Hand-over note after the site visit

The buyer is an integrator who fits slow passenger transport to one customer's site at a time. They want an autonomous electric passenger cart, about 60 a year. The first site is a park path with many elderly visitors.

**Riders and drive.** Seven seated riders at 65 kg each. The drive is rated 3.5 kW on a 48 V supply. The cart follows a guide wire already buried in the path (5 kHz) and reads tags set beside it, at 12 km/h. An attendant must also be able to drive it by hand. Its road class demands that it stay under 20 km/h.

**Route.** One ramp has a 15% slope; the full cart must start and park on it. Daily running is 30 km, with 8 hours overnight on a 100 V, 15 A socket. A wheel may slide sideways into a kerb at 1 g, and the cart must still drive home.

**Stopping.** Attendant and riders both need an emergency stop within reach. From top speed, fully laden, it must stop within 8 m. Riders wear no belts, so with one aboard that stop may not exceed 4 m/s².

**Size.**
- At most 4.4 m long, 1.7 m wide and 2.1 m high, everything included
- At most 750 kg empty
- Turns round between walls 12.5 m apart
- Step-in height at most 300 mm
- At least 100 mm clear under the cart, standing fully laden

**Surroundings.** Outdoors all year, -10 to 40 °C, with rain and strong sun. Riders need shelter from rain. Number plates of 330 x 165 mm, on two M6 screws 210 mm apart, go front and rear.

**Service.** The integrator's technicians load their own route and control-room link. They must reach traction batteries, computer and fuses without taking off the outer body.

# The design

**What seven riders and one ramp ask for**

I estimate 600 kg empty, with 550 to 650 possible. Seven riders add 455 kg, so the laden cart weighs about 1,055 kg. I take 2.0 kN on each front wheel and 3.2 kN on each rear one.

The ramp pulls back with 1,055 x 9.81 x 0.148 = 1,530 N, and rolling adds about 155 N. The hardest structural case is the kerb: a side force equal to the wheel load, acting 254 mm below the axle.

**Seating seven between 1.7 m and 4.4 m**

Three forward-facing benches seat two, two and three, 820 mm apart. Two benches would need four abreast. At the third bench's 377 mm a rider, that adds 377 mm to a cart already 1,452 mm over its mirrors. A fourth bench adds 820 mm to a length of 3,973 mm. Both break the limits.

The batteries could lie under the floor or under the seats. The chosen module measures 640 x 196 x 215 mm. Even on its side, 100 mm of clearance, 196 of battery, 3 of floor and 5 of mat make 304 mm, above the permitted step. One module therefore stands in the pedestal of each of the two front benches.

**A low frame that climbs over the axle**

Two 80 x 40 x 3 rails of S355 run 132 mm above the road. Cross members 30 mm high lie on them and carry a 3 mm aluminium floor, so the mat's top is at 250 mm. Behind the second bench the rails rise at 60 degrees to pass over the axle. Sawn tube and laser-cut plate, welded in a fixture, suit 60 frames a year; a pressed floor pan would need large dies.

**One motor, one live axle**

Two hub motors would each have to give 260 N m without a gear, inside a 12 inch rim that also holds a 216 mm disc and caliper. They would need two parking brakes as well. One motor with a differential avoids this.

The gears are 17/57 and 18/66, a ratio of 12.3. At 2,400 rpm the 508 mm tyres run at 18.7 km/h. The motor's 45 N m peak gives about 520 N m at the axle after losses, or 2,050 N at the road, against 1,690 N on the ramp. Its 14 N m rating suits the flat, so the ramp is a short-time load.

The gear case is two sand-cast aluminium halves from one pattern, bored after casting. Case-hardened 16MnCr5 shafts run in ball bearings and oil. Each half shaft is driven by two milled flats and drives its hub through two keys. In wheel bearing and hub it is 30 mm across, with a 33 mm shoulder just inboard, as a kerb would bend a 25 mm one past yield at the keyways.

The axle hangs on two trailing arms. A lateral rod holds it sideways, with its front ball on the arms' pivot axis, so the axle rises without moving sideways.

**Front corners that meet a kerb**

Double wishbones leave the middle free for rails and rack. The bearing step on the spindle is 25 mm across. A kerb bends it with 2.0 x (23 + 254) = 554 N m, or 361 MPa. S355 would yield, so knuckle and spindle are one piece of quenched and tempered 42CrMo4, which yields at about 650 MPa. No weld lies between wheel bearings and kingpin. At 120 a year the blank is flame-cut from 60 mm plate, turned and milled.

**One column for hand and computer**

A servo on the steering column turns the same pinion as the steering wheel. Its clutch opens without current and leaves the wheel free for the attendant. I estimate 150 N m at each kingpin at standstill. With arms of about 130 mm that asks 2.3 kN at the rack. The servo's rated 25 N m on the 7.5 mm pinion radius gives 3.3 kN, and its peak 6 kN.

**Stopping riders without belts**

An electric actuator and the pedal work the same master cylinder. An emergency stop applies 550 N to the 19 mm piston, or 1.94 MPa. With 40 mm caliper pistons at 88 mm radius and a pad friction of 0.35, four wheels give about 2,370 N. That is 2.2 m/s² laden and 3.6 with one rider. The inverter holds the cart to 12 km/h everywhere, also when driven by hand, so that it stops in time down the ramp.

Stop buttons sit on the dash, at the driver's left hand and behind each of the two front benches. A safety relay cuts the motor's torque at once but keeps the steering alive for 3 s. Then the spring-applied parking brake falls in.

**A body for sun and rain**

Nose, dash, pedestals, rear panels and roof are vacuum-formed ABS, which needs only single-sided tools. Draft and generous corners follow from that. The bumpers are rotation-moulded, and one shape serves both ends.

The roof is fixed at its front. Over 2,550 mm, a 50 K change moves it by about 10 mm, so its other screws slide 13 mm either way in slots. Curtains roll up beside the roof rails. The two panes are laminated glass, bonded on welded rebates.

**Sensing and wiring**

Three coils under the nose read the wire, on an acetal bar that doesn't disturb its field. A tag reader hangs under the floor. Stereo camera and radar sit in a pod on the roof, with side cameras on the pillars.

Power leads run beside the rails and reach the axle in loops. Roof wiring climbs inside a front pillar. Each front brake hose comes down beside the kingpin, so steering mainly twists it.

Motor, inverter, servo, dampers, calipers, wheels and batteries are bought.

**Building and opening it**

The frame is welded and coated first. The front corners come next. The complete rear axle is built aside and hung in, then come steering, floor, pedals, electrics and benches. Rear panels, canopy, nose, wheels and glazing follow, and the roof and pod close the cart.

Cushions rest on pegs and lift off the batteries, whose screws are reached from below. Computer and fuse box lie under two screwed lids in the dash. The main fuse is under a hatch in the rear deck.

**Check against the brief**

- Seven riders: met, but the third bench gives only 377 mm each. The buyer must say whether that will do; if not, the bench must be widened.
- 48 V, 3.5 kW: met.
- Wire, tags and hand driving: provided; guidance at 12 km/h to be tested.
- Under 20 km/h: met. The inverter is set to hold the motor to 1,540 rpm, or 12 km/h; even its rated 2,400 rpm would give only 18.7.
- Starting on 15%: met by calculation, 2,050 N against 1,690, or 1,770 if the cart weighs 650 kg. Climbing takes 37 N m from a motor rated for 14; how long it bears that must be worked out once the buyer gives the ramp's length.
- Parking on 15%: met by calculation once two chocks are added, 32 N m needed at the motor and 60 available. The brake works through an open differential, so it relies on grip at both rear wheels. As one slipping wheel frees the cart, the actuator also holds all four discs until chocks are set, with 2,370 N at the road against 1,530. To be left there it needs two chocks, which aren't in the model yet.
- 30 km: to be tested. At about 80 Wh/km, 80% of 5.4 kWh gives some 54 km on the flat, or 43 km if the battery heaters draw 90 W through 10 hours of frost. The electronics take some 120 W, or 1.2 kWh in that time; how much of this and of the ramp the 80 Wh/km covers is to be worked out. If it covers none of the 1.2 kWh, frost leaves only 28 km, and larger battery modules are needed.
- Overnight charge: met by calculation, 5.4 kWh at 1.28 kW takes a little over 4 hours. In frost lithium cells may not be charged, so each module has a 100 W heater. Against a loss that I estimate to reach 45 W, it warms 27 kg at about 1 kJ/kg K from -10 to 5 °C in some 1.5 hours; charging then takes 5.4 / (1.28 - 0.09) = 4.5 hours, 6 in all. The heaters keep the modules above 0 °C on the road too, as the motor charges them when it holds the cart back down the ramp, and the guide board doesn't let the cart set off with a colder one.
- Kerb: to be tested. At the rear, 3.2 x (57 + 254) = 995 N m bends the half shaft in its wheel bearing. At 25 mm across that would give about 650 MPa, which leaves little margin to the 750 or so at which a bar this thin yields, and about 880 at the keyways beside the bearing. At 30 mm it gives about 375 MPa, and about 420 further in, where the shaft thins to 28 mm. At the keyways 3.2 x (38 + 254) = 934 N m gives about 460 MPa, but the skin in their corners may yield. At the front the spindle's nominal stress is 361 of 650 MPa, but the skin of its 0.6 mm fillet may yield.
- Emergency stops within reach: missed for the front passenger, whose backrest is 1,030 mm behind the dash button; a station under the right hip rail must be added. The attendant has one at hand. The second bench's is 730 mm from its right rider and must move to the middle. The third bench has one in the middle of the second bench's back, 600 mm ahead of its own backrest. From the outer seats, 377 mm aside, that makes 710 mm; whether small riders there reach it is to be tried.
- Stop within 8 m: to be tested. From the 18.7 km/h that the motor could reach, the cart would take about 12 m down the 15% slope, even with the parking brake's help after 3 s. From the 12 km/h to which the inverter holds it, 2.5 m are calculated on the flat. Down the slope (2,370 + 155 - 1,530) / 1,055 = 0.94 m/s² stops it in 5.9 m. The actuator's ramp comes on top of both.
- At most 4 m/s²: to be tested; 3.7 calculated with rolling, or 4.0 if the cart weighs 550 kg, and it rises with pad friction. From 0.38 on it passes 4, so the 550 N must be set to the pads' measured friction. Up the 15% slope the cart slows at 5.2, though riders feel only the 3.7; the buyer must say which counts.
- Length: met, 3.97 m over the plate screws.
- Width: met, 1.45 m over the mirrors and about 1.5 m over the tyres at full lock.
- Height: met, 1.89 m laden and about 1.91 m empty.
- Mass: 600 kg estimated; to be weighed.
- Turning: to be tested. Locks of about 40 and 37 degrees give some 11 m between walls.
- Step: met, 250 mm laden and about 275 mm empty, when the springs lift the cart.
- Clearance: to be tested. The dampers' preload is set to hold the laden cart at its drawn height, which leaves 115 mm under the coil bar's screws, less what the laden tyres flatten. If that is more than 15 mm, the preload must be raised. At full bump the front sinks another 38 mm.
- Weather: curtains and sealed electronics are provided; to be tested. Strong sun makes unpainted ABS, such as that of dash, pedestals, arch trims and deflector skirts, brittle; it needs paint or an ASA skin.
- Number plates: met, front and rear.
- Service access: met. For the technicians' route and control-room link, computer and radio are provided; the software isn't shown yet.

Another weak spot is the half shafts' flats. They bear on their edges, at about 170 MPa under peak torque, and need a wear test.

design.py (build123d, millimetres) builds the pieces and their assembly, and ends with product, the parts list, where each made piece names the folder of its shop programs. Part 1 of 6:

FILE: design.py
"""Seven-seat autonomous electric cart. +x is its left, -y forward; the origin lies on the road under the front axle."""

import functools
from math import acos, asin, atan, atan2, cos, degrees, hypot, pi, radians, sin, sqrt, tan

from build123d import *


SIDES = (1, -1)
LEFT, RIGHT, FORE, AFT, UP, DOWN = (1, 0, 0), (-1, 0, 0), (0, -1, 0), (0, 1, 0), (0, 0, 1), (0, 0, -1)

# ---- Wheels; along a wheel's axis, sizes count outward from the hub's face
WHEELBASE, TYRE_R, HUB_X = 2940, 254, 585
AXLE_Z = TYRE_R
RIM_R, SEAT_R, RIM_IN, RIM_OUT, SPOKES = 166, 152.4, -93, 33, 5
STUD_R, HUB_D, HUB_L, HUB_FLANGE, HUB_SPIGOT, STUD_HOLE, NUT_SEAT = 50, 82, 56, 14, 58, 12.5, 7  # 4 x M12x1.5 on PCD 100, 60 degree seats
DISC_D, DISC_T, DISC_BORE, DISC_SCREW_R, PISTON_D = 216, 5, 54, 34, 40
CARRIER_Z, CARRIER_T, CALIPER_BOLT, PISTON_AT, CONE_Z = -72, 8, (-68, 46), (PISTON_D - DISC_D) / 2, -53
BRACKET_Z = CARRIER_Z - CARRIER_T
LUG_STOCK, LUG_STEP = 2, CALIPER_BOLT[0] + 14  # the front calipers' seats are cut after welding

# ---- Frame, all
RAIL_X, RAIL_Z, RAIL = 190, 172, (40, 80, 3)
FRONT_END, KICK_Y, KICK, UPPER_Z, REAR_END = -300, 2440, 60, 505, 3345
KICK_TOP = KICK_Y + (UPPER_Z - RAIL_Z) / tan(radians(KICK))
RAIL_TOP, CROSS, SIDE_TUBE, BEAM, SEAT_BEAM = RAIL_Z + RAIL[1] / 2, (40, 30, 2), (30, 60, 2), (40, 40, 3), (40, 40, 4)
FRAME_TOP, FRAME_X, FLOOR_FRONT, FLOOR_REAR, SIDE_END = RAIL_TOP + CROSS[1], 610, 330, 2335, 2620
FLOOR_T, MAT_T = 3, 5
FLOOR_Z = FRAME_TOP + FLOOR_T
BEAM_Z, BEAM_Y, DAMPER_BEAM, PILLAR_Y = UPPER_Z + 60, (2680, 2830), (100, 40, 5), 3190
BEAM_TOP, TAIL_Y = BEAM_Z + BEAM[1] / 2, REAR_END - BEAM[0] / 2
STAY_Y, STAY_Z, CAP_T, POST_H, TAIL_X, READER_Y = 2560, 380, 6, 150, 555, 1420
TOWER_Y, TOWER_T, TOWER_TOP, COWL_Y = 80, 5, 610, -105
CRUSH = (14, 9)  # outside and bore of the sleeves that carry M8 bolts through tubes
PIVOT_BEAM, LIMITER = (100, CROSS[1], 3), (28, 9, 3)  # the limiters carry M8 bolts through the pedestals' plastic

# ---- Suspension and steering, all
PIVOT_X, WISHBONE, WISHBONE_Z, WISHBONE_T, TRAVEL = (246, 215), 200, (170, 345), 12, 11
KINGPIN_X, CASTER, INCLINATION = 474, 5, 10  # 22 of trail, 36 of scrub radius
SLEEVE_D, KINGPIN_SLEEVE_D, FORK, SHIM, KNUCKLE_GAP, BUSH_ROOM = 25, 36, 46.4, 1, 84, 2.4  # the bushes' room: two flanges and the end play
KNUCKLE_W, KNUCKLE_FACE, KNUCKLE_R, KNUCKLE_TIP = 60, -68, 4, 16.5
KNUCKLE_CHEEK, KNUCKLE_THROAT, TROUGH_W, TROUGH_R = 13, 21, 42, 8  # cheeks and throat count from the kingpin; the web is 22 thick behind the spindle
KNUCKLE_EAR = [(KNUCKLE_W / 2, KNUCKLE_CHEEK), (9, -KNUCKLE_TIP, 16)]
LEDGE_X, LEDGE_Z = KNUCKLE_W / 2 - 1.5, BRACKET_Z + LUG_STOCK  # a ledge on each side of the knuckle locates arm and bracket for welding
KNUCKLE_LEAN = degrees(atan(tan(radians(INCLINATION)) * cos(radians(CASTER))))
SPINDLE_ROOT_D, SPINDLE_ROOT_R, SPINDLE_D, SPINDLE_END, CONE_CORNER = 30, 5, 25, 15, 0.6  # for seal 30 x 47 and bearings 32005
SPACER, LONG_SPACER = FORK - 2 * SHIM, 2 * (TOWER_Y - SHIM)
SLEEVE, LONG_SLEEVE, KINGPIN_SLEEVE = (gap - BUSH_ROOM for gap in (SPACER, LONG_SPACER, KNUCKLE_GAP))
BUSH, SPACER_BORE = (16, 18, 17, 24), 12.4  # bore, outside, length, flange
EYE_UP, EYE_GAP, EAR_T, FRONT_EYES = 30, 24.4, 4, ((381, 206), (283, 490))
DAMPER_L, SPRING_SEAT, SPRING_D, SPRING_WIRE = hypot(*(a - b for a, b in zip(*FRONT_EYES))), 50, 70, 10
SWING_X, SWING_Y, SWING_Z, SWING_L, SWING_TUBE, REAR_EYE_Y = 400, 2310, 170, 720, (40, 60, 3), 2850
ARM_EYE, SADDLE_Y, SADDLE_T = (46, 40), 50, 6  # outside and bore of the eyes for the rubber bushes
LUG_T, LUG_REACH, ROD_X, ROD_D, ROD_END, ROD_BALL = 15, 34, -300, 20, 36, 16
RACK_Y, RACK_Z, RACK_TRAVEL, RACK_HALF, BALL_X, BALL_TILT = 130, 256, 79, 223, (326, 470), 30
PINION_D, PINION_AHEAD, ARM_DROP, ARM_T, ARM_BEVEL = 15, 17, 22, 15, 7  # the arms trail, so the pinion meshes ahead of the rack
COLUMN_X, COLUMN_RAKE, SERVO_AT, COLUMN_L, STEADY_X, STEADY_T = 200, 31, 155, 740, 155, 6
PEDAL_X, PEDAL_Y, PEDAL_Z, PUSHROD_UP, BRAKE_STROKE, THROTTLE_X = 70, 410, 290, 33, 20, -70
PIN_AFT, PIN_D, PIN_L, CLEVIS_W, CLEVIS_THROAT, PUSHROD_BALL, PUSHROD_TILT = BRAKE_STROKE / 2, 8, 25, 18, 40, 30, 3  # the pedal's pin swings equally either side of its pivot
BOX_Y, BOX_W, BOX_GAP, BOX_BASE, BOX_CHEEK, BOX_WALL = 560, 88, 30, 4, 5, 6  # the pedal box

# ---- Transaxle, all
CASE_X, CASE_LEAN = -130, 30
STAGE_1, STAGE_2, BACKLASH = (2, 17, 57), (2.5, 18, 66), 0.15  # module, pinion, wheel
COUNTER_AT = STAGE_2[0] * sum(STAGE_2[1:]) / 2
INPUT_AT = COUNTER_AT + STAGE_1[0] * sum(STAGE_1[1:]) / 2
FACE_1, FACE_2 = (11, 31), (-22, 0)
CASE_R, CASE_ROOM, CASE_WALL, CASE_LUG, DIFF_SEAT, TUBE_FACE, MOTOR_FACE, CAST_DRAFT = (98, 54), 35, 8, 25, 48, 78, 56, 2
MOTOR_D, MOTOR_L, ADAPTER_T, FLANGE_T, TUBE_D, TUBE_WALL = 170, 230, 16, 12, 50, 4
CUP_IN, SHAFT_IN, SHAFT_D, KEYWAY_TO, PLUG_BOSS, PARKING_D, PARKING_L = -110, 16, 28, 15.8, 5, 165, 77.3
COLLAR_L, HUB_SPACER, HUB_WASHER_T, TAB_T = 8, 4, 9, 0.75
AXLE_D, SHOULDER_D, HUB_KEYWAY_TO = 30, 33, 18.3  # the half shafts in wheel bearing and hub, and just inboard
HUB_PIN, TAB_NOSE = Pos(0, 9, 0), Pos(0, -10, 0)
AXLE_SPIGOT, AXLE_SEAL_D, CUP_SEAT, WELD_STOCK = (55.96, 12), 40, (55, 13), 1.5  # an axle housing's seats and faces are cut after welding
CASE_SEATS, SEAT_FLOAT = (68.015, 47.012), 0.15  # H7, in which the outer rings of bearings 6008 and 6204 slide

# ---- Body
WALL, ROOF_T = 3, 5
SILL_X, SILL_Y, SILL_CAP_T = 677, (450, 2658), 8
NOSE_LINE = [(-324, 360), (-308, 585, 70), (-235, 645, 150), (-115, 668, 400), (220, 677)]
NOSE_CREASE = [(-322, 440), (-303, 500, 12), (-312, 515, 14), (-313, 570)]
NOSE_BOW, NOSE_X, NOSE_DRAFT, NOSE_R, NOSE_BACK, NOSE_FOOT, ARCH_R = 6000, 626, 2, 50, 145, 405, 308
BEZEL = [(276, 582, 12), (288, 512, 12), (350, 478, 12), (545, 502, 20), (572, 560, 30), (566, 642, 12), (328, 632, 20)]
RECESS = [(290, 578, 8), (345, 508, 20), (525, 522, 20), (548, 550, 20), (550, 626, 8), (335, 620, 20)]
RECESS_Y, HEADLAMP, TURN_LAMP, SONAR_X, SONAR_Z = -228, (400, 565), (497, 575), (161, 485), 443
BUMPER_PLAN = [(0, -140), (275, -140, 150), (595, -92, 55), (595, 7, 34), (470, -12, 300), (330, 0, 300), (0, 0)]
BUMPER_Z, BUMPER_WALL, NUT_HEAD, PLATE, PLATE_Z, PLINTH_T = (183, 378), 4, 1.5, (330, 165), 278, 18
PANEL_X, PANEL_DEEP = 615, 50
PANEL_LINE = [(2285, 200), (3350, 200), (3350, 670, 90), (2980, 670, 120), (2840, 582, 120), (2425, 582, 45)]
BULKHEAD, BULKHEAD_T = [(FLOOR_FRONT + 32, FLOOR_Z), (FLOOR_FRONT, FLOOR_Z), (FLOOR_FRONT, 420), (210, TOWER_TOP), (-122, TOWER_TOP)], 2.5
SHELF_Z, DASH, DASH_Y, DASH_Z = TOWER_TOP + BULKHEAD_T, (1080, 275), 152, (617, 788)
STAND_H, TRAY_Y, TRAY_T, FRONT_GUARD_X = 80, (2885, 3165), 3, 515
HATCH_Y, HATCH, HATCH_LAP, SKIRT_Y = 3018, (850, 226), 34, 385
INSTRUMENTS, FUSES, LID_W, LID_LAP, LID_T = (-120, 470), (305, 260), 146, (18, 12), 2  # the dash's two openings: middle and length

# ---- Benches; heights are those of the front two, the third stands higher
ROWS, CUSHION_L, CUSHION_W, CUSHION_H, BORDER_H, COVER_T, BOARD_T = (790, 1610, 2430), 445, (1040, 1130), 132, 82, 1.5, 12
SEAT_Z, HIP_PLATE_T, LEG_X, LEG_Y, SEAT_TUBE = 540, 8, 370, (100, 340), (25, 25, 2)
HIP_X, HIP_FOOT, STAY_FOOT, ARM_Y, ARM_H, RECLINE, GRAB_H = (548, 593), 150, 275, 535, 290, 5, 205
STAY_TUBE, BACK_TUBE, ROUND_CORNER = (50, 30, 2), (50, 25, 2), 8
BACK, BACK_T, BACK_UP, BACK_Y, GRAB_Y = ((1000, 195), (1120, 250)), 90, 100, -23, 15
BACK_STRAP, BACK_STRAP_X, BACK_SCREW_UP, BAR_PLATE_T = (40, 160, 6), (-400, 0, 400), 60, 5
BATTERY = (640, 196, 215)

# ---- Canopy; along the windscreen, sizes count up from its lower edge
SCREEN_Y, SCREEN_Z, RAKE, SCREEN_X = -75, 680, 25, 562
PILLAR, PILLAR_TOP, FOOT_T, BAR, BARS, GLASS_T, SEAL = (50, 40, 2), 1602, 8, (30, 25, 2), (-5, 540, 1010), 5, 16
GLASS_OUT, SEAL_LIP, SEAL_PLAY, REBATE_T, CLAMP_X, CLIP = 20, 3, 1, 3, 528, (40, 40)
ROOF_X, ROOF_Y, ROOF_Z, ROOF_SLOPE, POD_Y, POD_Z = 608, (295, 3250), 1866, 23, 315, (1655, 1755, 1890)
ROOF_EDGE = [(260, 1608), (410, 1610, 150), (640, 1708, 600), (1200, 1768, 4000), (3300, 1780)]
ROOF_CROWN = [(0, 100), (420, 100, 200), (450, 88, 200), (535, 80, 90), (595, 32, 60), (ROOF_X + 6, -15)]  # x, per cent of the rise
ROOF_TUBE, ROOF_RAIL_X, ROOF_RAIL_Z, BOW_Y, POD_STAND_H = (30, 30, 2), 547, 1736, (1450, 2250, 3000), 60
POST, STRAP_Y, CURTAIN_D, DEFLECTOR_X, DEFLECTOR_T = (30, 40, 2), (940, 1215, 1490, 1900, 2190, 2330, 2800), 64, 588, 3
GUSSET_T, HEM_T, BATTEN_T, HEM_SCREW_Y, ROOF_SLOT, ROOF_STAND_L = 6, 1, 2, range(480, 3100, 320), (11, 35), 60

ADD, CUT, KEEP = Mode.ADD, Mode.SUBTRACT, Mode.INTERSECT
STEEL, STRONG, ALU, GEAR_STEEL = "mild steel S235", "structural steel S355", "aluminium 5052-H32", "case-hardening steel 16MnCr5"
BLACK, WHITE, GREY, DARK = "black paint", "white paint", "#4a4b4e paint", "#232428 plastic"
PITCH = {3: 0.5, 4: 0.7, 5: 0.8, 6: 1, 8: 1.25, 10: 1.5, 12: 1.75}
HEXAGON = {6: (10, 4, 5.2, 7), 8: (13, 5.3, 6.8, 9.2), 10: (16, 6.4, 8.4, 11.4), 12: (18, 7.5, 10.8, 14.4)}  # flats, head, nut, lock nut


# ======== Places

def place(point, axis=UP, across=None):
    return Plane(Vector(point), x_dir=across, z_dir=axis).location


def both(x, y, z):
    """Left and right; the right one is the left turned about the upright."""
    return [Pos(s * x, y, z) * Rot(0, 0, 90 - 90 * s) for s in SIDES]


def circle_of(radius, angles, z=0, axis=UP):
    return [place((radius * cos(radians(a)), radius * sin(radians(a)), z), axis) for a in angles]


def on(frames, places):
    return [frame * p for frame in frames for p in places]


def flipped(places, turn):
    """Left and right places, the right ones turned over."""
    return [at * turn if at.position.X < 0 else at for at in places]


def behind(screws, grip):
    """The nuts of these screws."""
    return [p * place((0, 0, -grip), DOWN) for p in screws]


def lugs(unit):
    """The two diagonal fixing holes of a boxed unit."""
    return [Pos(s * (unit[0] / 2 + 9), s * (unit[1] / 2 - 12), 3) for s in SIDES]


def nose_side(y):
    return NOSE_X - (NOSE_BACK - y) * tan(radians(NOSE_DRAFT))


def nose_face(x, z):
    """A place on the lower part of the nose's face, looking out."""
    (y0, z0), (y1, z1, _) = NOSE_LINE[:2]
    lean = (y1 - y0) / (z1 - z0)
    radius = NOSE_BOW - lean * (z - z0)
    ahead = sqrt(radius**2 - x**2)
    return place((x, y0 + NOSE_BOW - ahead, z), (x / radius, -ahead / radius, lean))


def rail_place(y, s):
    """On a roof rail's middle line, with x outward."""
    a, b = next((Vector(a), Vector(b)) for a, b in zip(ROOF_RAIL, ROOF_RAIL[1:]) if b[1] > y)
    return place(a + (b - a) * ((y - a.Y) / (b.Y - a.Y)) + Vector(s * ROOF_RAIL_X, 0, 0), (a - b) * s, (s, 0, 0))


HUBS = [place((s * HUB_X, y, AXLE_Z), (s, 0, 0), AFT) for y in (0, WHEELBASE) for s in SIDES]
FRONT, REAR = HUBS[:2], HUBS[2:]
CARRIERS = [hub * Rot(0, 0, -s * CASTER) for s, hub in zip(SIDES, FRONT)] + REAR  # of the calipers
STUB_AXLES = flipped(CARRIERS[:2], Rot(0, 0, 180))
SQUARE, KINGPIN = (45, 135, 225, 315), KINGPIN_X - HUB_X
KNUCKLE_FORK = Pos(0, 0, KINGPIN) * Rot(-KNUCKLE_LEAN, 0, 0)  # y up the kingpin, z toward the wheel
STUDS = circle_of(STUD_R, (20, 110, 200, 290))
DISC_SCREWS = circle_of(DISC_SCREW_R, (65, 155, 245, 335), -HUB_L - DISC_T, DOWN)
CALIPER_SCREWS = [place((CALIPER_BOLT[0], s * CALIPER_BOLT[1], BRACKET_Z - CARRIER_T), DOWN) for s in SIDES]
RETAINER_SCREWS = circle_of(35, SQUARE, CARRIER_Z)

CROSS_Y = sorted([FLOOR_FRONT + 20, BOX_Y, READER_Y, *(row + y for row in ROWS[:2] for y in LEG_Y)])
*CROSS_MEMBERS, SWING_BEAM = (place((SIDE_TUBE[0] - FRAME_X, y, FRAME_TOP - CROSS[1] / 2), LEFT, AFT) for y in (*CROSS_Y, SWING_Y))
MAIN_RAILS = [place((s * RAIL_X, FRONT_END, RAIL_Z), AFT, UP) for s in SIDES]
SIDE_TUBES = [place((s * (FRAME_X - SIDE_TUBE[0] / 2), FLOOR_FRONT, FRAME_TOP - SIDE_TUBE[1] / 2), AFT, LEFT) for s in SIDES]
UPPER_RAILS = [place((s * RAIL_X, KICK_TOP, UPPER_Z), AFT, UP) for s in SIDES]
FRONT_POSTS = [place((s * RAIL_X, FRONT_END + 20 + NUT_HEAD, RAIL_TOP), UP, LEFT) for s in SIDES]
TAIL_POSTS = [place((s * RAIL_X, TAIL_Y - NUT_HEAD, RAIL_TOP), UP, LEFT) for s in SIDES]
COWL_X, BEAM_X = nose_side(COWL_Y) - (WALL + CAP_T) / cos(radians(NOSE_DRAFT)), PANEL_X - WALL - CAP_T
COWL_BEAM = place((-COWL_X, COWL_Y, TOWER_TOP - 20), LEFT, AFT)
COWL_ENDS = [place((s * COWL_X, COWL_Y, TOWER_TOP - 20), (s, -tan(radians(NOSE_DRAFT)), 0), UP) for s in SIDES]
PILLAR_BEAM, TAIL_BEAM = place((-BEAM_X, PILLAR_Y, BEAM_Z), LEFT, AFT), place((0, TAIL_Y, BEAM_Z), LEFT, AFT)
BEAM_ENDS = [place((s * BEAM_X, y, z), (s, 0, 0), UP) for s in SIDES for y, z in ((STAY_Y, STAY_Z), (PILLAR_Y, BEAM_Z))]

WISHBONES = [at for x, z in zip(PIVOT_X, WISHBONE_Z) for at in both(x, 0, z)]
SWING_PIVOTS = [place((s * SWING_X, SWING_Y, SWING_Z), RIGHT if s > 0 else LEFT, AFT) for s in SIDES]
SHORT_SLEEVES = on(WISHBONES, [place((WISHBONE, 0, 0), FORE, LEFT)])
LONG_SLEEVES = [place(at.position, FORE, LEFT) for at in WISHBONES]
KINGPINS = [place((s * KINGPIN_X, 0, AXLE_Z), (-s * tan(radians(INCLINATION)), tan(radians(CASTER)), 1)) for s in SIDES]
UPRIGHT_PLACES = on(both(KINGPIN_X, 0, AXLE_Z), [Rot(0, -INCLINATION, 0)])
HOSE_TABS = [Pos(s * 245, -TOWER_Y - TOWER_T - 22, 370) for s in SIDES]
REAR_EYE_Z = SWING_Z + SWING_TUBE[1] / 2 + EYE_UP, BEAM_Z - DAMPER_BEAM[1] / 2 - EYE_UP
REAR_EYES = ((REAR_EYE_Y - sqrt(DAMPER_L**2 - (REAR_EYE_Z[1] - REAR_EYE_Z[0]) ** 2), REAR_EYE_Z[0]), (REAR_EYE_Y, REAR_EYE_Z[1]))
EYES = [[Vector(s * x, 0, z) for x, z in FRONT_EYES] for s in SIDES] + [[Vector(s * SWING_X, y, z) for y, z in REAR_EYES] for s in SIDES]
EYE_AXES = [FORE, FORE, RIGHT, LEFT]
DAMPERS = [place(low, top - low, axis) for (low, top), axis in zip(EYES, EYE_AXES)]
FORKS = [place(eyes[k], way, axis) for k, way in enumerate((UP, DOWN)) for eyes, axis in zip(EYES, EYE_AXES)]
SWING_ARMS = [place((s * SWING_X, SWING_Y, SWING_Z), AFT, LEFT) for s in SIDES]
SADDLE_EYES = [place((s * SWING_X, WHEELBASE + y, SWING_Z), (-s, 0, 0), AFT) for s in SIDES for y in (-SADDLE_Y, SADDLE_Y)]
ARM_EYES = [at for k in (0, 1) for at in (SWING_PIVOTS[k], *SADDLE_EYES[2 * k:2 * k + 2])]
LUG_UP, AXLE_AT = (ROD_BALL + LUG_T) / 2, hypot(WHEELBASE - SWING_Y, AXLE_Z - SWING_Z)
ROD_PLANE = Pos(0, SWING_Y, SWING_Z) * Rot(degrees(atan2(AXLE_Z - SWING_Z, WHEELBASE - SWING_Y) - asin(LUG_UP / AXLE_AT)), 0, 0)
ROD_LUGS = [ROD_PLANE * Pos(RAIL_X - RAIL[0] / 2 - LUG_REACH, 0, 0), ROD_PLANE * Pos(ROD_X, sqrt(AXLE_AT**2 - LUG_UP**2) - TUBE_D / 2 - LUG_REACH, 0) * Rot(0, 0, 90)]
LATERAL = ROD_LUGS[1].position - ROD_LUGS[0].position
ROD_ENDS = [place(lug.position, Plane(ROD_PLANE).z_dir, s * LATERAL) for s, lug in zip(SIDES, ROD_LUGS)]

RACK = Pos(0, RACK_Y, RACK_Z)
COLUMN = RACK * Pos(COLUMN_X, 0, 0) * Rot(-COLUMN_RAKE, 0, 0) * Pos(0, -PINION_AHEAD, 0)
BALLS = [Pos(s * BALL_X[1], RACK_Y, RACK_Z) * Rot(-CASTER, 0, 0) for s in SIDES]
RACK_SCREWS = [Pos(s * x, RACK_Y + 36, RAIL_TOP + 18) for s in SIDES for x in (100, 140)]
SERVO_SCREWS = [COLUMN * place((s * 42, 0, SERVO_AT - 4), DOWN) for s in SIDES]
SERVO_SEAT, SERVO_WALL = (COLUMN * Pos(0, 45, SERVO_AT - 4)).position, TOWER_Y + TOWER_T
SERVO_KNEE = SERVO_SEAT.Z + (SERVO_SEAT.Y - SERVO_WALL) * tan(radians(COLUMN_RAKE))
TOWER_SCREWS = [place((COLUMN_X + s * 35, SERVO_WALL + 4, SERVO_KNEE + 42), AFT) for s in SIDES]
COUPLING, YOKE_L, PINCH_AT = (39, 147), 24, 10.5
PINCH_Z = COUPLING[0] + YOKE_L / 2 - 2, COUPLING[1] - YOKE_L / 2 + 2
ARM_L = RACK_Y * cos(radians(CASTER)) - (RACK_Z - AXLE_Z) * sin(radians(CASTER))
PINCH_SCREWS = [place((10, PINCH_AT, z), LEFT) for z in PINCH_Z]
WORM = place((0, -46, SERVO_AT + 52), RIGHT)
PEDAL, ACTUATOR = place((PEDAL_X, PEDAL_Y, PEDAL_Z), UP, LEFT), place((PEDAL_X, FLOOR_FRONT, PEDAL_Z + PUSHROD_UP), FORE, LEFT)
PUSHROD_PIN = PEDAL * place((-CLEVIS_W / 2, PIN_AFT, PUSHROD_UP), RIGHT, AFT)
ACTUATOR_SCREWS = [ACTUATOR * place((s * 36, 0, -BULKHEAD_T - BOX_WALL), DOWN) for s in SIDES]
PEDAL_BOLTS, PEDAL_PIVOT = [Pos(PEDAL_X + s * 31, BOX_Y, FLOOR_Z + BOX_BASE) for s in SIDES], PEDAL * place((-BOX_GAP / 2 - BOX_CHEEK, 0, 0), LEFT)
THROTTLE = Pos(THROTTLE_X, 520, FLOOR_Z)
THROTTLE_SCREWS = [THROTTLE * Pos(s * 42, -60, 4) for s in SIDES]

CASE = place((CASE_X, WHEELBASE, AXLE_Z), LEFT, (0, -cos(radians(CASE_LEAN)), sin(radians(CASE_LEAN))))
HALVES = [CASE, CASE * Rot(180, 0, 0)]
COUNTER, INPUT = Pos(COUNTER_AT, 0, 0), Pos(INPUT_AT, 0, 0)
COUNTER_TURN = 180 / STAGE_2[1]
CASE_LUGS = [(x, s * y) for x, y in ((-90, 52), (-10, 104), (105, 83), (200, 58)) for s in SIDES]
CASE_SCREWS, DOWELS, DOWEL_HOLES = [Pos(x, y, CASE_LUG) for x, y in CASE_LUGS], [(50, 92), (50, -92)], (8.03, 7.98)
FLANGE_SCREWS = circle_of(46, range(30, 360, 60), TUBE_FACE + FLANGE_T)
RING_SCREWS = circle_of(54, range(0, 360, 60), FACE_2[1])
ADAPTER_SCREWS = circle_of(36, SQUARE, MOTOR_FACE + 7)
MOTOR_SCREWS = circle_of(74, (0, 105, -105), MOTOR_FACE, DOWN)
MOTOR = INPUT * Pos(0, 0, MOTOR_FACE + ADAPTER_T)
BRAKE_SCREWS = circle_of(72.5, (0, 120, 240), MOTOR_L + PARKING_L)
GLANDS = [place((0, 0, MOTOR.position.Z + 90 + 30 * k), (-sin(radians(CASE_LEAN)), -cos(radians(CASE_LEAN)), 0)) for k in range(4)]
PLUGS = [place((s * 58, s * 52, CASE_ROOM + CASE_WALL + PLUG_BOSS)) for s in SIDES]  # breather and drain

BENCHES = [Pos(0, y, SEAT_Z) for y in ROWS[:2]] + [Pos(0, ROWS[2], BEAM_TOP)]
ARM = Pos(0, ARM_Y, HIP_PLATE_T + ARM_H) * Rot(-RECLINE, 0, 0)
HIPS = [bench * Pos(s * HIP_X[k // 2], 0, 0) for k, bench in enumerate(BENCHES) for s in SIDES]
CUSHION, BACKREST = Pos(0, CUSHION_L / 2, HIP_PLATE_T), ARM * place((0, BACK_Y, BACK_UP), FORE, LEFT)
BACK_STRAPS = [BACKREST * place((x, 0, 0), DOWN, LEFT) for x in BACK_STRAP_X]
BACK_SCREWS = on(BACK_STRAPS, [Pos(0, s * BACK_SCREW_UP, BACK_STRAP[2]) for s in SIDES])
PEGS = [Pos(s * 430, y, HIP_PLATE_T) for s in SIDES for y in (150, 300)]
TUBS = [Pos(0, y + sum(LEG_Y) / 2, FLOOR_Z) for y in ROWS[:2]]
FOOT_BARS = [Pos(0, row + y, FLOOR_Z + WALL) for row in ROWS[:2] for y in LEG_Y]
SEAT_BOLTS = on(FOOT_BARS, [Pos(s * 405, 0, 5) for s in SIDES])
BATTERY_SCREWS = on(TUBS, [place((s * 290, y, -FLOOR_T - LIMITER[2]), DOWN) for s in SIDES for y in (-60, 60)])
LIMITERS = [Pos(q.position.X, q.position.Y, FLOOR_Z) for q in SEAT_BOLTS + BATTERY_SCREWS]
LEAD_HOLES = on(TUBS, [Pos(405, y, WALL) for y in (-45, 0, 45)])

SILLS = [Pos(0, sum(SILL_Y) / 2, 0) * Rot(0, 0, 90 - 90 * s) for s in SIDES]
SILL_SCREWS = on(SILLS, [Pos(FRAME_X - 15, y, FLOOR_Z + 3) for y in (-1020, -730, -250, 250, 730, 1020)])
SILL_CAPS = on(SILLS, [Pos(0, s * (SILL_Y[1] - SILL_Y[0] + SILL_CAP_T) / 2, 0) for s in SIDES])
SILL_CAP_SCREWS = [cap * place((669, s * SILL_CAP_T / 2, z), (0, s, 0)) for s, cap in zip(2 * SIDES, SILL_CAPS) for z in (170, 193)]
BULKHEAD_SCREWS = [Pos(x, FLOOR_FRONT + 21, FLOOR_Z + BULKHEAD_T) for x in (-480, -260, 260, 480)]
COWL_SCREWS = [Pos(x, COWL_Y, SHELF_Z) for x in (-420, 0, 420)]
HEEL_SCREWS = [Pos(x, SWING_Y - 6, FLOOR_Z + 2) for x in (-480, -260, 260, 480)]
GUARD_SCREWS = [place((s * FRONT_GUARD_X, FLOOR_FRONT - 2, FRAME_TOP - 15), FORE) for s in SIDES]
BUMPERS = [Pos(0, FRONT_END, 0), Pos(0, REAR_END, 0) * Rot(0, 0, 180)]
BUMPER_SCREWS = on(BUMPERS, [place((s * RAIL_X, NUT_HEAD + BEAM[2], z), AFT) for s in SIDES for z in (245, 330)])
PLATES = on(BUMPERS, [place((0, BUMPER_PLAN[0][1] - NUT_HEAD, PLATE_Z), FORE, LEFT)])
PLATE_SCREWS = on(PLATES, [Pos(s * 105, 57, PLINTH_T + 1) for s in SIDES])
RIVET_NUTS = on(BUMPER_SCREWS, [Pos(0, 0, -BEAM[2] - NUT_HEAD)]) + on(PLATE_SCREWS, [Pos(0, 0, -1 - PLINTH_T - NUT_HEAD)])
NOSE_SCREWS = [end * Pos(14, s * -85, CAP_T + WALL) for s, end in zip(SIDES, COWL_ENDS)] + on(COWL_ENDS, [Pos(0, 0, CAP_T + WALL)])
PANEL_SCREWS = on(BEAM_ENDS, [Pos(0, 0, CAP_T + WALL)])
DECK_Z = BEAM_TOP + STAND_H
DECK_SCREWS = [Pos(s * 300, PILLAR_Y, DECK_Z + 2) for s in SIDES] + [place((s * 400, REAR_END + 2, BEAM_Z), AFT) for s in SIDES]
HATCH_SCREWS = [Pos(s * x, HATCH_Y + y, DECK_Z + 4) for s in SIDES for x, y in ((HATCH[0] / 2 + 18, -90), (HATCH[0] / 2 + 18, 90), (120, HATCH[1] / 2 + 18))]
INLET, EARTH = place((-280, REAR_END + 2, 500), AFT, LEFT), Pos(-RAIL_X, 3258, UPPER_Z + RAIL[1] / 2) * Rot(0, 0, 180)
INLET_SCREWS, SKIRT_BRACKETS = [INLET * Pos(s * 29, 0, 4) for s in SIDES], both(DEFLECTOR_X + 3, SKIRT_Y, FLOOR_Z)
SKIRT_SCREWS, SKIRT_BOLTS = on(SKIRT_BRACKETS, [Pos(10, 0, 2)]), on(SKIRT_BRACKETS, [place((2, 0, 30), LEFT)])
HEADLAMPS, TURN_LAMPS = ([place((s * x, RECESS_Y, z), FORE) for s in SIDES] for x, z in (HEADLAMP, TURN_LAMP))
TAIL_LAMPS = [place((s * x, REAR_END + 2, 480), AFT) for s in SIDES for x in (370, 470)]
MARKERS = [place((s * (DEFLECTOR_X + 3), 195, 655), (s, 0, 0)) for s in SIDES]
SONARS = [nose_face(s * x, SONAR_Z) for s in SIDES for x in SONAR_X]

SCREEN = place((0, SCREEN_Y, SCREEN_Z), (0, -cos(radians(RAKE)), sin(radians(RAKE))), LEFT)
PILLAR_FOOT = (TOWER_TOP + FOOT_T - SCREEN_Z) / cos(radians(RAKE))
FRONT_PILLARS = [SCREEN * place((s * (SCREEN_X + PILLAR[1] / 2), PILLAR_FOOT, 0), AFT, UP) for s in SIDES]
SCREEN_BARS = [SCREEN * place((-SCREEN_X, v, BAR[1] / 2), LEFT, AFT) for v in BARS]
PANES = [(SCREEN * Pos(0, (a + b) / 2, GLASS_OUT), b - a - BAR[0]) for a, b in zip(BARS, BARS[1:])]  # place, height of the opening
PILLAR_BOLTS = [place((s * x, COWL_Y, TOWER_TOP - BEAM[1] - 2), DOWN) for s in SIDES for x in (FRONT_GUARD_X - 17, FRONT_GUARD_X + 17)]
REAR_PILLARS = [Pos(s * ROOF_RAIL_X, PILLAR_Y, BEAM_TOP + FOOT_T) for s in SIDES]
POST_BOLTS = [place((s * x, PILLAR_Y, BEAM_TOP - BEAM[1]), DOWN) for s in SIDES for x in (465, 500)]
HEAD_BOLTS = [Pos(s * ROOF_RAIL_X, PILLAR_Y + y, ROOF_RAIL_Z + 15) for s in SIDES for y in (-70, -38)]
POD = Pos(0, POD_Y, POD_Z[0]) * Rot(ROOF_SLOPE, 0, 0)  # on the roof's front slope
RAIL_DROP, POD_BOLT = -(ROOF_T + POD_STAND_H + 15), 140
RAIL_START = (POD * Pos(0, 19, RAIL_DROP)).position
RAIL_KNEE = (POD * Pos(0, 315, RAIL_DROP)).position
ROOF_RAIL = [(0, RAIL_START.Y, RAIL_START.Z), (0, RAIL_KNEE.Y, RAIL_KNEE.Z), (0, 1250, ROOF_RAIL_Z), (0, ROOF_Y[1] - 25, ROOF_RAIL_Z)]
ROOF_RAILS, ROOF_RAIL_BEND = [Pos(s * ROOF_RAIL_X, 0, 0) for s in SIDES], 400
ROOF_BOWS = [place((0, y, ROOF_RAIL_Z + ROOF_TUBE[1]), LEFT, AFT) for y in BOW_Y]
ROOF_SCREWS = [Pos(s * 280, y, ROOF_Z) for y in BOW_Y for s in SIDES]
END_BOWS = [POD * place((0, POD_BOLT, RAIL_DROP), LEFT, AFT), place((0, ROOF_Y[1] - 40, ROOF_RAIL_Z), LEFT, AFT)]
HEM_SCREW = place((ROOF_TUBE[0] / 2 + HEM_T + BATTEN_T, 0, 0), LEFT)
HEM_SCREWS, REAR_HEM_SCREWS = [rail_place(y, s) * HEM_SCREW for s in SIDES for y in HEM_SCREW_Y], [END_BOWS[1] * Pos(0, 0, x) * HEM_SCREW for x in range(-400, 401, 200)]
POD_SCREWS = [POD * Pos(s * 100, POD_BOLT, 2) for s in SIDES]
CAMERA = Pos(0, POD_Y + 50, POD_Z[1])
CAMERA_SCREWS = [CAMERA * Pos(s * 110, 0, 3) for s in SIDES]
HOOD_SCREWS = [CAMERA * Pos(s * 40, 0, 125) for s in SIDES]
RADAR = place((0, POD_Y + 85, POD_Z[1] - 34), FORE, LEFT)
ANTENNA = POD * Pos(0, 305, 0)
PILLAR_SIDES = [SCREEN * place((s * (SCREEN_X + PILLAR[1]), 0, 0), (s, 0, 0), AFT) for s in SIDES]  # x up the pillar
MIRROR_SCREWS, HOUSING_SCREWS = (on(PILLAR_SIDES, [Pos(v, 0, 4) for v in vs]) for vs in ((175, 235), (372, 425)))
PILLAR_WAYS, CATCH, LATCH = (-20, 965), *(SCREEN * Pos(x, BARS[0], BAR[1]) for x in (0, 98))
HARNESS_HOLES = [SCREEN * place((s * (SCREEN_X + PILLAR[1] / 2), v, -PILLAR[0] / 2), DOWN) for s in SIDES for v in PILLAR_WAYS]
CAMERA_HOLES = on(PILLAR_SIDES, [Pos(447, 0, 0)])
CLAMPS = [SCREEN * Pos(s * CLAMP_X, BARS[1], BAR[1]) for s in SIDES]
CLIPS = [SCREEN * Pos(s * CLAMP_X, v, BAR[1]) * Rot(0, 0, turn) for v, turn in ((BARS[0], 0), (BARS[2], 180)) for s in SIDES]
CLAMP_SCREWS = on(CLAMPS + CLIPS + [CATCH, LATCH], [Pos(0, 0, 4)])
SIGN, INNER_MIRROR = (SCREEN * place((0, v, 0), DOWN, RIGHT) for v in (BARS[0], BARS[2]))
SIGN_SCREWS, INNER_SCREWS = [SIGN * Pos(s * 350, 0, 3) for s in SIDES], [INNER_MIRROR * Pos(s * 22, 0, 3) for s in SIDES]

# ---- Electrics, all. A boxed unit: length, width, height, cooling fins, plugs
TRAY_Z = UPPER_Z + RAIL[1] / 2 + TRAY_T
INVERTER, CHARGER, CONVERTER, CONTACTOR, FUSE = (200, 150, 75, 9, 6), (220, 160, 85, 11, 3), (130, 70, 50, 6, 3), (70, 60, 85, 0, 3), (90, 36, 35, 0, 2)
DISTRIBUTION, PRECHARGE, RELAY, BOARD_BOX = (160, 50, 50, 0, 6), (70, 44, 40, 0, 3), (70, 30, 34, 0, 3), (160, 110, 60, 0, 6)
COMPUTER, RADIO, BACKUP, HORN, SAFETY = (200, 120, 75, 11, 6), (100, 70, 30, 0, 2), (98, 150, 98, 0, 2), (60, 50, 35, 0, 1), (76, 44, 70, 0, 3)
RADAR_BOX, READER, COIL, STOP_BOX, DISPLAY = (100, 40, 22, 0, 0), (120, 24, 30, 0, 0), (50, 36, 32, 0, 1), (70, 24, 48, 0, 0), (190, 50, 10, 0, 0)
TRAY_UNITS = {INVERTER: Pos(-56, 3065, TRAY_Z), CHARGER: Pos(-337, 3060, TRAY_Z), CONVERTER: Pos(376, 3118, TRAY_Z), CONTACTOR: Pos(118, 3110, TRAY_Z),
              PRECHARGE: Pos(252, 3105, TRAY_Z) * Rot(0, 0, -90), FUSE: Pos(385, 2912, TRAY_Z) * Rot(0, 0, 180), DISTRIBUTION: Pos(190, 2935, TRAY_Z) * Rot(0, 0, 180)}
SHELF_UNITS = {COMPUTER: Pos(-240, 143, SHELF_Z), RADIO: Pos(-340, -24, SHELF_Z), BACKUP: Pos(355, 100, SHELF_Z) * Rot(0, 0, -90), HORN: Pos(30, -33, SHELF_Z) * Rot(0, 0, 90),
               RELAY: Pos(218, 38, SHELF_Z) * Rot(0, 0, 180), BOARD_BOX: Pos(22, 145, SHELF_Z), SAFETY: Pos(-410, 52, SHELF_Z) * Rot(0, 0, 180)}
RESERVOIR = Pos(-405, DASH_Y + 28, DASH_Z[1] - WALL - 1)
RESERVOIR_STAND = Pos(RESERVOIR.position.X, RESERVOIR.position.Y, SHELF_Z)
TRAY_SCREWS = [Pos(s * RAIL_X, y, TRAY_Z) for s in SIDES for y in (TRAY_Y[0] + 12, TRAY_Y[1] - 12)]
TRAY_UNIT_SCREWS, SHELF_UNIT_SCREWS = ([at * p for unit, at in units.items() for p in lugs(unit)] for units in (TRAY_UNITS, SHELF_UNITS))
TRAY_HOLES = [Pos(x, y, TRAY_Z) for x, y in ((50, 2925), (398, 2984), (350, 3033), (118, 3035))]
SHELF_HOLES = [Pos(x, y, SHELF_Z) for x, y in ((-75, 30), (210, 110), tuple(RESERVOIR.position)[:2])]
DASH_HOLES = [place((x, DASH_Y - DASH[1] / 2, SHELF_Z + 32), FORE) for x in (-240, 130)]
BOARD, BOARD_HOLES, BOARD_UP = (110, 80, 1.6), [(x, y) for x in (-50, 50) for y in (-35, 35)] + [(0, -22)], 10
BOARD_PLUGS = [(x, -33) for x in (-36, -20, 0, 19, 36)] + [(34, 32)]
CONTROLLER = SHELF_UNITS[BOARD_BOX] * Pos(0, 0, BOARD_UP)
BOARD_SCREWS, LID_SCREWS = [Pos(*q, BOARD_UP + BOARD[2]) for q in BOARD_HOLES], [Pos(s * (BOARD_BOX[0] / 2 - 7), t * (BOARD_BOX[1] / 2 - 7), BOARD_BOX[2] + 4) for s in SIDES for t in SIDES]
DASH_STANDS = [Pos(s * 470, DASH_Y, SHELF_Z) for s in SIDES]
STAND_SCREWS = on(DASH_STANDS, [Pos(s * 12, -45, 2) for s in SIDES]) + [RESERVOIR_STAND * Pos(s * 18, -61, 2) for s in SIDES]
DASH_SCREWS = on(DASH_STANDS, [Pos(0, 0, DASH_Z[1] - SHELF_Z)])
DASH_LID_SCREWS = [Pos(x + s * (length / 2 + 10), DASH_Y + t * 45, DASH_Z[1] + LID_T) for x, length in (INSTRUMENTS, FUSES) for s in SIDES for t in SIDES]
STOP_BUTTON, KEY_SWITCH, SCREEN_FOOT = (Pos(x, DASH_Y + 40, DASH_Z[1] + LID_T) for x in (-20, 70, -220))
STATION_PLATE, COLUMN_SWITCH = HIPS[0] * ARM * place((-1.5, -200, -42), RIGHT, AFT), COLUMN * Pos(0, 0, COLUMN_L - 80)
STOP_STATIONS = [BENCHES[0] * BACKREST * place((150, 0, -BACK_STRAP[2] - BACK_TUBE[0]), DOWN, LEFT), STATION_PLATE,
                 BENCHES[1] * BACKREST * place((0, 0, -BACK_STRAP[2] - BACK_TUBE[0]), DOWN, LEFT)]  # for the second bench, at the driver's left hand, and for the third bench
STEADY_SCREWS = [Pos(STEADY_X, y, SHELF_Z + STEADY_T) for y in (115, 185)]
COIL_BAR = Pos(0, -215, RAIL_Z - RAIL[1] / 2)
COILS, BAR_SCREWS = [COIL_BAR * Pos(x, 0, 0) for x in (-265, 0, 265)], [COIL_BAR * place((s * RAIL_X, 0, -12), DOWN) for s in SIDES]
TAG_READER = place((0, READER_Y, RAIL_TOP), DOWN, LEFT)
FRAME_NUTS = [q * Pos(0, 0, -grip) for screws, grip in ((COWL_SCREWS, BULKHEAD_T), (DECK_SCREWS, 2), (TRAY_SCREWS, TRAY_T), (BAR_SCREWS, 12), (HEEL_SCREWS, 2 + FLOOR_T)) for q in screws]


# ======== Sketches and features

def rounded(points, closed=True):
    """A line through (u, v) or (u, v, corner radius)."""
    corners, edges, ends = [Vector(p[0], p[1]) for p in points], [], []
    for k, (p, corner) in enumerate(zip(points, corners)):
        if len(p) < 3 or p[2] <= 0:
            ends.append((corner, None, corner))
            continue
        a, b = (corners[k - 1] - corner).normalized(), (corners[(k + 1) % len(points)] - corner).normalized()
        half = acos(a.dot(b)) / 2
        ends.append((corner + a * (p[2] / tan(half)), corner + (a + b).normalized() * (p[2] / sin(half) - p[2]), corner + b * (p[2] / tan(half))))
    for k, (start, middle, end) in enumerate(ends):
        if middle is not None:
            edges.append(Edge.make_three_point_arc(start, middle, end))
        following = ends[(k + 1) % len(ends)][0]
        if (closed or k + 1 < len(ends)) and (following - end).length > 1e-5:
            edges.append(Edge.make_line(end, following))
    return Wire(edges)


def outline(points, plane=Plane.XY):
    """A face with rounded corners that looks along its plane's normal."""
    area = sum(a[0] * b[1] - a[1] * b[0] for a, b in zip(points, [*points[1:], points[0]]))
    return plane * Face(rounded(points if area > 0 else points[::-1]))


def inset(points, by, closed=False):
    """The line that runs parallel, to the left of these points."""
    out, count = [], len(points)
    for k, p in enumerate(points):
        pairs = [(points[i % count], points[(i + 1) % count]) for i in (k - 1, k) if closed or 0 <= i < count - 1]
        a, b = (Vector(u[1] - v[1], v[0] - u[0]).normalized() for u, v in (pairs[0], pairs[-1]))
        shift = (a + b) * (by / (1 + a.dot(b)))
        radius = p[2] - by * (1 if a.cross(b).Z > 0 else -1) if len(p) > 2 and p[2] else 0
        out.append((p[0] + shift.X, p[1] + shift.Y, radius))
    return out


def strip(points, t, radius, plane):
    """The section of a folded sheet whose thickness lies to the left of the points."""
    line = [points[0][:2]]
    for a, p, b in zip(points, points[1:], points[2:]):
        leftward = (p[0] - a[0]) * (b[1] - p[1]) > (p[1] - a[1]) * (b[0] - p[0])
        line.append((p[0], p[1], (p[2] if len(p) > 2 else radius) + t * leftward))
    line.append(points[-1][:2])
    return outline(line + inset(line, t)[::-1], plane)


def oblong(x, y, radius, plane=Plane.XY):
    return outline([(s * x / 2, t * y / 2, radius) for s, t in ((-1, -1), (1, -1), (1, 1), (-1, 1))], plane)


def symmetric(half):
    """A closed line from its half on the +u side."""
    return [p for p in half if p[0]] + [(-p[0], *p[1:]) for p in half[::-1] if p[0]]


def block(x0, x1, y0, y1, z0, z1, mode=ADD, at=Location()):
    with Locations(at * Pos((x0 + x1) / 2, (y0 + y1) / 2, (z0 + z1) / 2)):
        Box(abs(x1 - x0), abs(y1 - y0), abs(z1 - z0), mode=mode)


def rod(d, z0, z1, mode=ADD, at=Location()):
    with Locations(*(p * Pos(0, 0, (z0 + z1) / 2) for p in (at if isinstance(at, list) else [at]))):
        Cylinder(d / 2, abs(z1 - z0), mode=mode)


def spin(profile, mode=ADD, at=Location()):
    """Revolves (radius, z) points about z."""
    revolve(at * outline(profile, Plane.XZ), Axis(at), mode=mode)


def hexagon(flats, z0, z1, mode=ADD, at=Location()):
    corners = [(flats / sqrt(3) * cos(k * pi / 3), flats / sqrt(3) * sin(k * pi / 3)) for k in range(6)]
    extrude(at * outline(corners, Plane.XY.offset(z0)), z1 - z0, mode=mode)


def holes(part, screws, d, depth, copies=(Location(),), above=0):
    """Holes under those screws that pass through any copy of the piece."""
    box, found = part.part.bounding_box(), {}
    for p in (copy.inverse() * screw for copy in copies for screw in screws):
        line = [(p * Pos(0, 0, above - (depth + above) * k / 20)).position for k in range(21)]
        if any(all(lo - 0.1 < v < hi + 0.1 for v, lo, hi in zip(q, box.min, box.max)) for q in line):
            found[tuple(round(v, 1) for v in line[10])] = p
    rod(d, -depth, above, CUT, list(found.values()))


def tapped(screws, d, start, depth):
    """Blind threads that begin start under the screws' heads."""
    core, floor = (d - PITCH[d]) / 2, -start - depth - 3 * PITCH[d]
    for p in screws:
        spin([(0, -start), (d / 2, -start), (d / 2, -start - depth), (core, -start - depth), (core, floor), (0, floor - 0.6 * core)], CUT, p)


def hollow_section(section, radius=None):
    w, h, wall = section
    radius = radius or 2 * wall
    return Face(oblong(w, h, radius).outer_wire(), [oblong(w - 2 * wall, h - 2 * wall, radius - wall).outer_wire()])


def tube(section, length, start=0, end=0, z=0, radius=None):
    """Box tube along z; a mitre rises toward +x."""
    extrude(Pos(0, 0, z - 100) * hollow_section(section, radius), length + 200)
    split(bisect_by=Plane((0, 0, z), z_dir=(-tan(radians(start)), 0, 1)), keep=Keep.TOP)
    split(bisect_by=Plane((0, 0, z + length), z_dir=(-tan(radians(end)), 0, 1)), keep=Keep.BOTTOM)


def route(points, radius):
    with BuildLine() as line:
        FilletPolyline(*points, radius=radius)
    return line.wire()


def along(points, radius, section, across=LEFT):
    """Sweeps a section through points, round bends of one radius."""
    sweep(place(points[0], Vector(points[1]) - Vector(points[0]), across) * section, route(points, radius))

def ring(outer, inner=0):
    return Face(Wire.make_circle(outer / 2), [Wire.make_circle(inner / 2)] if inner else [])


def teeth(module, count):
    """An involute gear's outline, 20 degrees, with a tooth on +x."""
    pitch, edges = module * count / 2, []
    base, tip, root = pitch * cos(radians(20)), pitch + module, pitch - 1.25 * module
    involute = lambda r: tan(acos(min(base / r, 1))) - acos(min(base / r, 1))
    half = lambda r: (pi * module - BACKLASH) / (4 * pitch) + involute(pitch) - involute(r)
    radii = [root + (tip - root) * k / 6 for k in range(7)]
    polar = lambda r, a: (r * cos(a), r * sin(a))
    for k in range(count):
        a, b = 2 * pi * k / count, 2 * pi * (k + 1) / count
        edges += [Edge.make_spline([polar(r, a - half(r)) for r in radii]), Edge.make_three_point_arc(polar(tip, a - half(tip)), polar(tip, a), polar(tip, a + half(tip))),
                  Edge.make_spline([polar(r, a + half(r)) for r in radii[::-1]]), Edge.make_three_point_arc(polar(root, a + half(root)), polar(root, (a + b) / 2), polar(root, b - half(root)))]
    return Face(Wire(edges))


def pad(face, height, edge, taper=0):
    """A block on a face, with its top edge rounded."""
    with BuildPart() as p:
        extrude(face, height, taper=taper)
        fillet(p.faces().sort_by(Axis(face.center(), face.normal_at()))[-1].edges(), edge)
    return p.part


def made(material, finish, **more):
    def mark(make):
        make = functools.cache(make)
        make.entry = {"folder": make.__name__[5:], "material": material, "finish": finish, **more}
        return make
    return mark


def bought(name, finish="zinc steel", material="steel", grams=None, **more):
    def mark(make):
        make = functools.cache(make)
        make.entry = {"bought": name, "finish": finish, **({"material": material, "grams": grams} if grams else {}), **more}
        return make
    return mark


def threads(screws, d, start, end, male=False, pitch=None):
    """The threads under these screws, from start to end below their heads."""
    return [{"male": male, "d": d, "pitch": pitch or PITCH[d], "from": list((p * Pos(0, 0, -start)).position), "to": list((p * Pos(0, 0, -end)).position)} for p in screws]


# ======== Standard parts

@functools.cache
def standard(name):
    """A screw, nut, stud or pin by its standard name."""
    kind, size = name.split()
    d, length = (*map(float, size.lstrip("M").split("x")), 0)[:2]
    with BuildPart() as p:
        if kind in ("ISO7040", "ISO4035"):
            flats, _, height, locked = HEXAGON.get(d, (1.5 * d, 0, 0, 0))
            height = d / 2 if kind == "ISO4035" else height
            hexagon(flats, 0, height)
            spin([(0, 0), (flats / 2, 0), (0.6 * flats, 0.07 * flats), (0.6 * flats, height - 0.07 * flats), (flats / 2, height), (0, height)], KEEP)
            if kind == "ISO7040":
                spin([(0, height), (0.47 * flats, height), (0.4 * flats, locked), (0, locked)])
            rod(d, 0, 2 * d, CUT)
        elif kind == "ISO2338":
            spin([(0, 0), (0.4 * d, 0), (d / 2, 0.1 * d), (d / 2, length - 0.1 * d), (0.4 * d, length), (0, length)])
        elif kind == "TAPPING":
            spin([(0, -length), (0.1 * d, -length), (d / 2, 0.8 * d - length), (d / 2, 0), (0.95 * d, 0), (0.95 * d, 0.48 * d), (0.63 * d, 0.83 * d), (0, 0.83 * d)])
            for w, h in ((0.45 * d, 0.1 * d), (0.1 * d, 0.45 * d)):
                block(-w, w, -h, h, 0.4 * d, d, CUT)
        else:
            spin([(0, -length), (d / 2 - 0.5, -length), (d / 2, 0.5 - length), (d / 2, 0), (0, 0)])
            if kind == "ISO4762":
                rod({3: 5.5, 6: 10, 8: 13, 10: 16}[d], 0, d)
                hexagon(0.77 * d, 0.45 * d, d, CUT)
            elif kind == "ISO7380":
                spin([(0, 0), (0.875 * d, 0), (0.875 * d, 0.09 * d), (0.72 * d, 0.36 * d), (0.38 * d, 0.55 * d), (0, 0.55 * d)])
                hexagon(0.63 * d, 0.2 * d, d, CUT)
            elif kind in ("ISO4017", "ISO4014"):
                hexagon(HEXAGON[d][0], 0, HEXAGON[d][1])
    return p.part


def bearing_ring(bore, outside, width, inner):
    """Balls, cage and seals are drawn as part of the rings."""
    with BuildPart() as p:
        race, back = (bore + 0.3 * (outside - bore) + (0 if inner else 0.06)) / 2, (bore if inner else outside) / 2
        spin([(back, 0), (race, 0), (race, 0.3 * width), (race + 0.08 * width, 0.5 * width), (race, 0.7 * width), (race, width), (back, width)])
    return p.part


def lip_seal(shaft, outside):
    """Its open side, +z, faces the oil or grease."""
    with BuildPart() as p:
        r, big = shaft / 2, outside / 2
        spin([(r + 1, 0), (big, 0), (big, 7), (big - 2, 7), (big - 2, 2), (r + 3, 2), (r + 3, 6), (r, 5.5), (r, 4.5)])
    return p.part


def socket(unit, k):
    """The mouth of a boxed unit's k-th plug, looking out."""
    return place(((k - (unit[4] - 1) / 2) * 26, -unit[1] / 2 - 12, min(unit[2] / 2, 30)), FORE)


def boxed_unit(size):
    """A sealed box on two lugs, with cooling fins on top and keyed plugs along its -y face."""
    length, width, height, fins, plugs = size
    with BuildPart() as p:
        add(pad(oblong(length, width, 6), height, 3))
        extrude(oblong(length + 36, width, 4), 3)
        for k in range(fins):
            x = (k + 1) * length / (fins + 1) - length / 2
            block(x - 4, x + 4, -width, width, height - 12, height, CUT)
        for k in range(plugs):
            rod(14, -12, 0, at=socket(size, k))
        holes(p, lugs(size), 5.5, 3)
    return p.part


# ======== Frame: sawn tube and laser-cut plate, MAG welded in a fixture

@made(STRONG, BLACK)
def make_main_rail():
    with BuildPart() as p:
        tube((RAIL[1], RAIL[0], RAIL[2]), KICK_Y - FRONT_END, end=-KICK / 2)
        holes(p, BAR_SCREWS, 9, 20, MAIN_RAILS)
    return p.part


@made(STRONG, BLACK)
def make_kick_rail():
    with BuildPart() as p:
        tube((RAIL[1], RAIL[0], RAIL[2]), hypot(KICK_TOP - KICK_Y, UPPER_Z - RAIL_Z), KICK / 2, KICK / 2)
    return p.part


@made(STRONG, BLACK)
def make_upper_rail():
    with BuildPart() as p:
        tube((RAIL[1], RAIL[0], RAIL[2]), REAR_END - KICK_TOP, start=-KICK / 2)
        holes(p, TRAY_SCREWS, 9, 12, UPPER_RAILS)
    return p.part


@made(STRONG, BLACK)
def make_cross_member():
    """All are drilled in one jig."""
    with BuildPart() as p:
        tube(CROSS, 2 * (FRAME_X - SIDE_TUBE[0]))
        holes(p, SEAT_BOLTS + PEDAL_BOLTS, CRUSH[0], 45, CROSS_MEMBERS)
        holes(p, BULKHEAD_SCREWS + GUARD_SCREWS + on([TAG_READER], lugs(READER)), 3.8, 12, CROSS_MEMBERS)
    return p.part


@made(STRONG, BLACK)
def make_pivot_beam():
    """Overhangs the rails to the swing arms' pivots, at 45 MPa laden."""
    with BuildPart() as p:
        tube(PIVOT_BEAM, 2 * (FRAME_X - SIDE_TUBE[0]))
        holes(p, HEEL_SCREWS, 9, 12, [SWING_BEAM])
    return p.part


@made(STEEL, BLACK)
def make_side_tube():
    with BuildPart() as p:
        tube(SIDE_TUBE, SIDE_END - FLOOR_FRONT)
        holes(p, SILL_SCREWS + SKIRT_SCREWS, 3.8, 14, SIDE_TUBES)
    return p.part


@made(STEEL, BLACK)
def make_front_post():
    with BuildPart() as p:
        tube(BEAM, POST_H)
        holes(p, BUMPER_SCREWS, 7, BEAM[2], FRONT_POSTS)
        holes(p, BUMPER_SCREWS, 13, 0, FRONT_POSTS, BEAM[0])
    return p.part
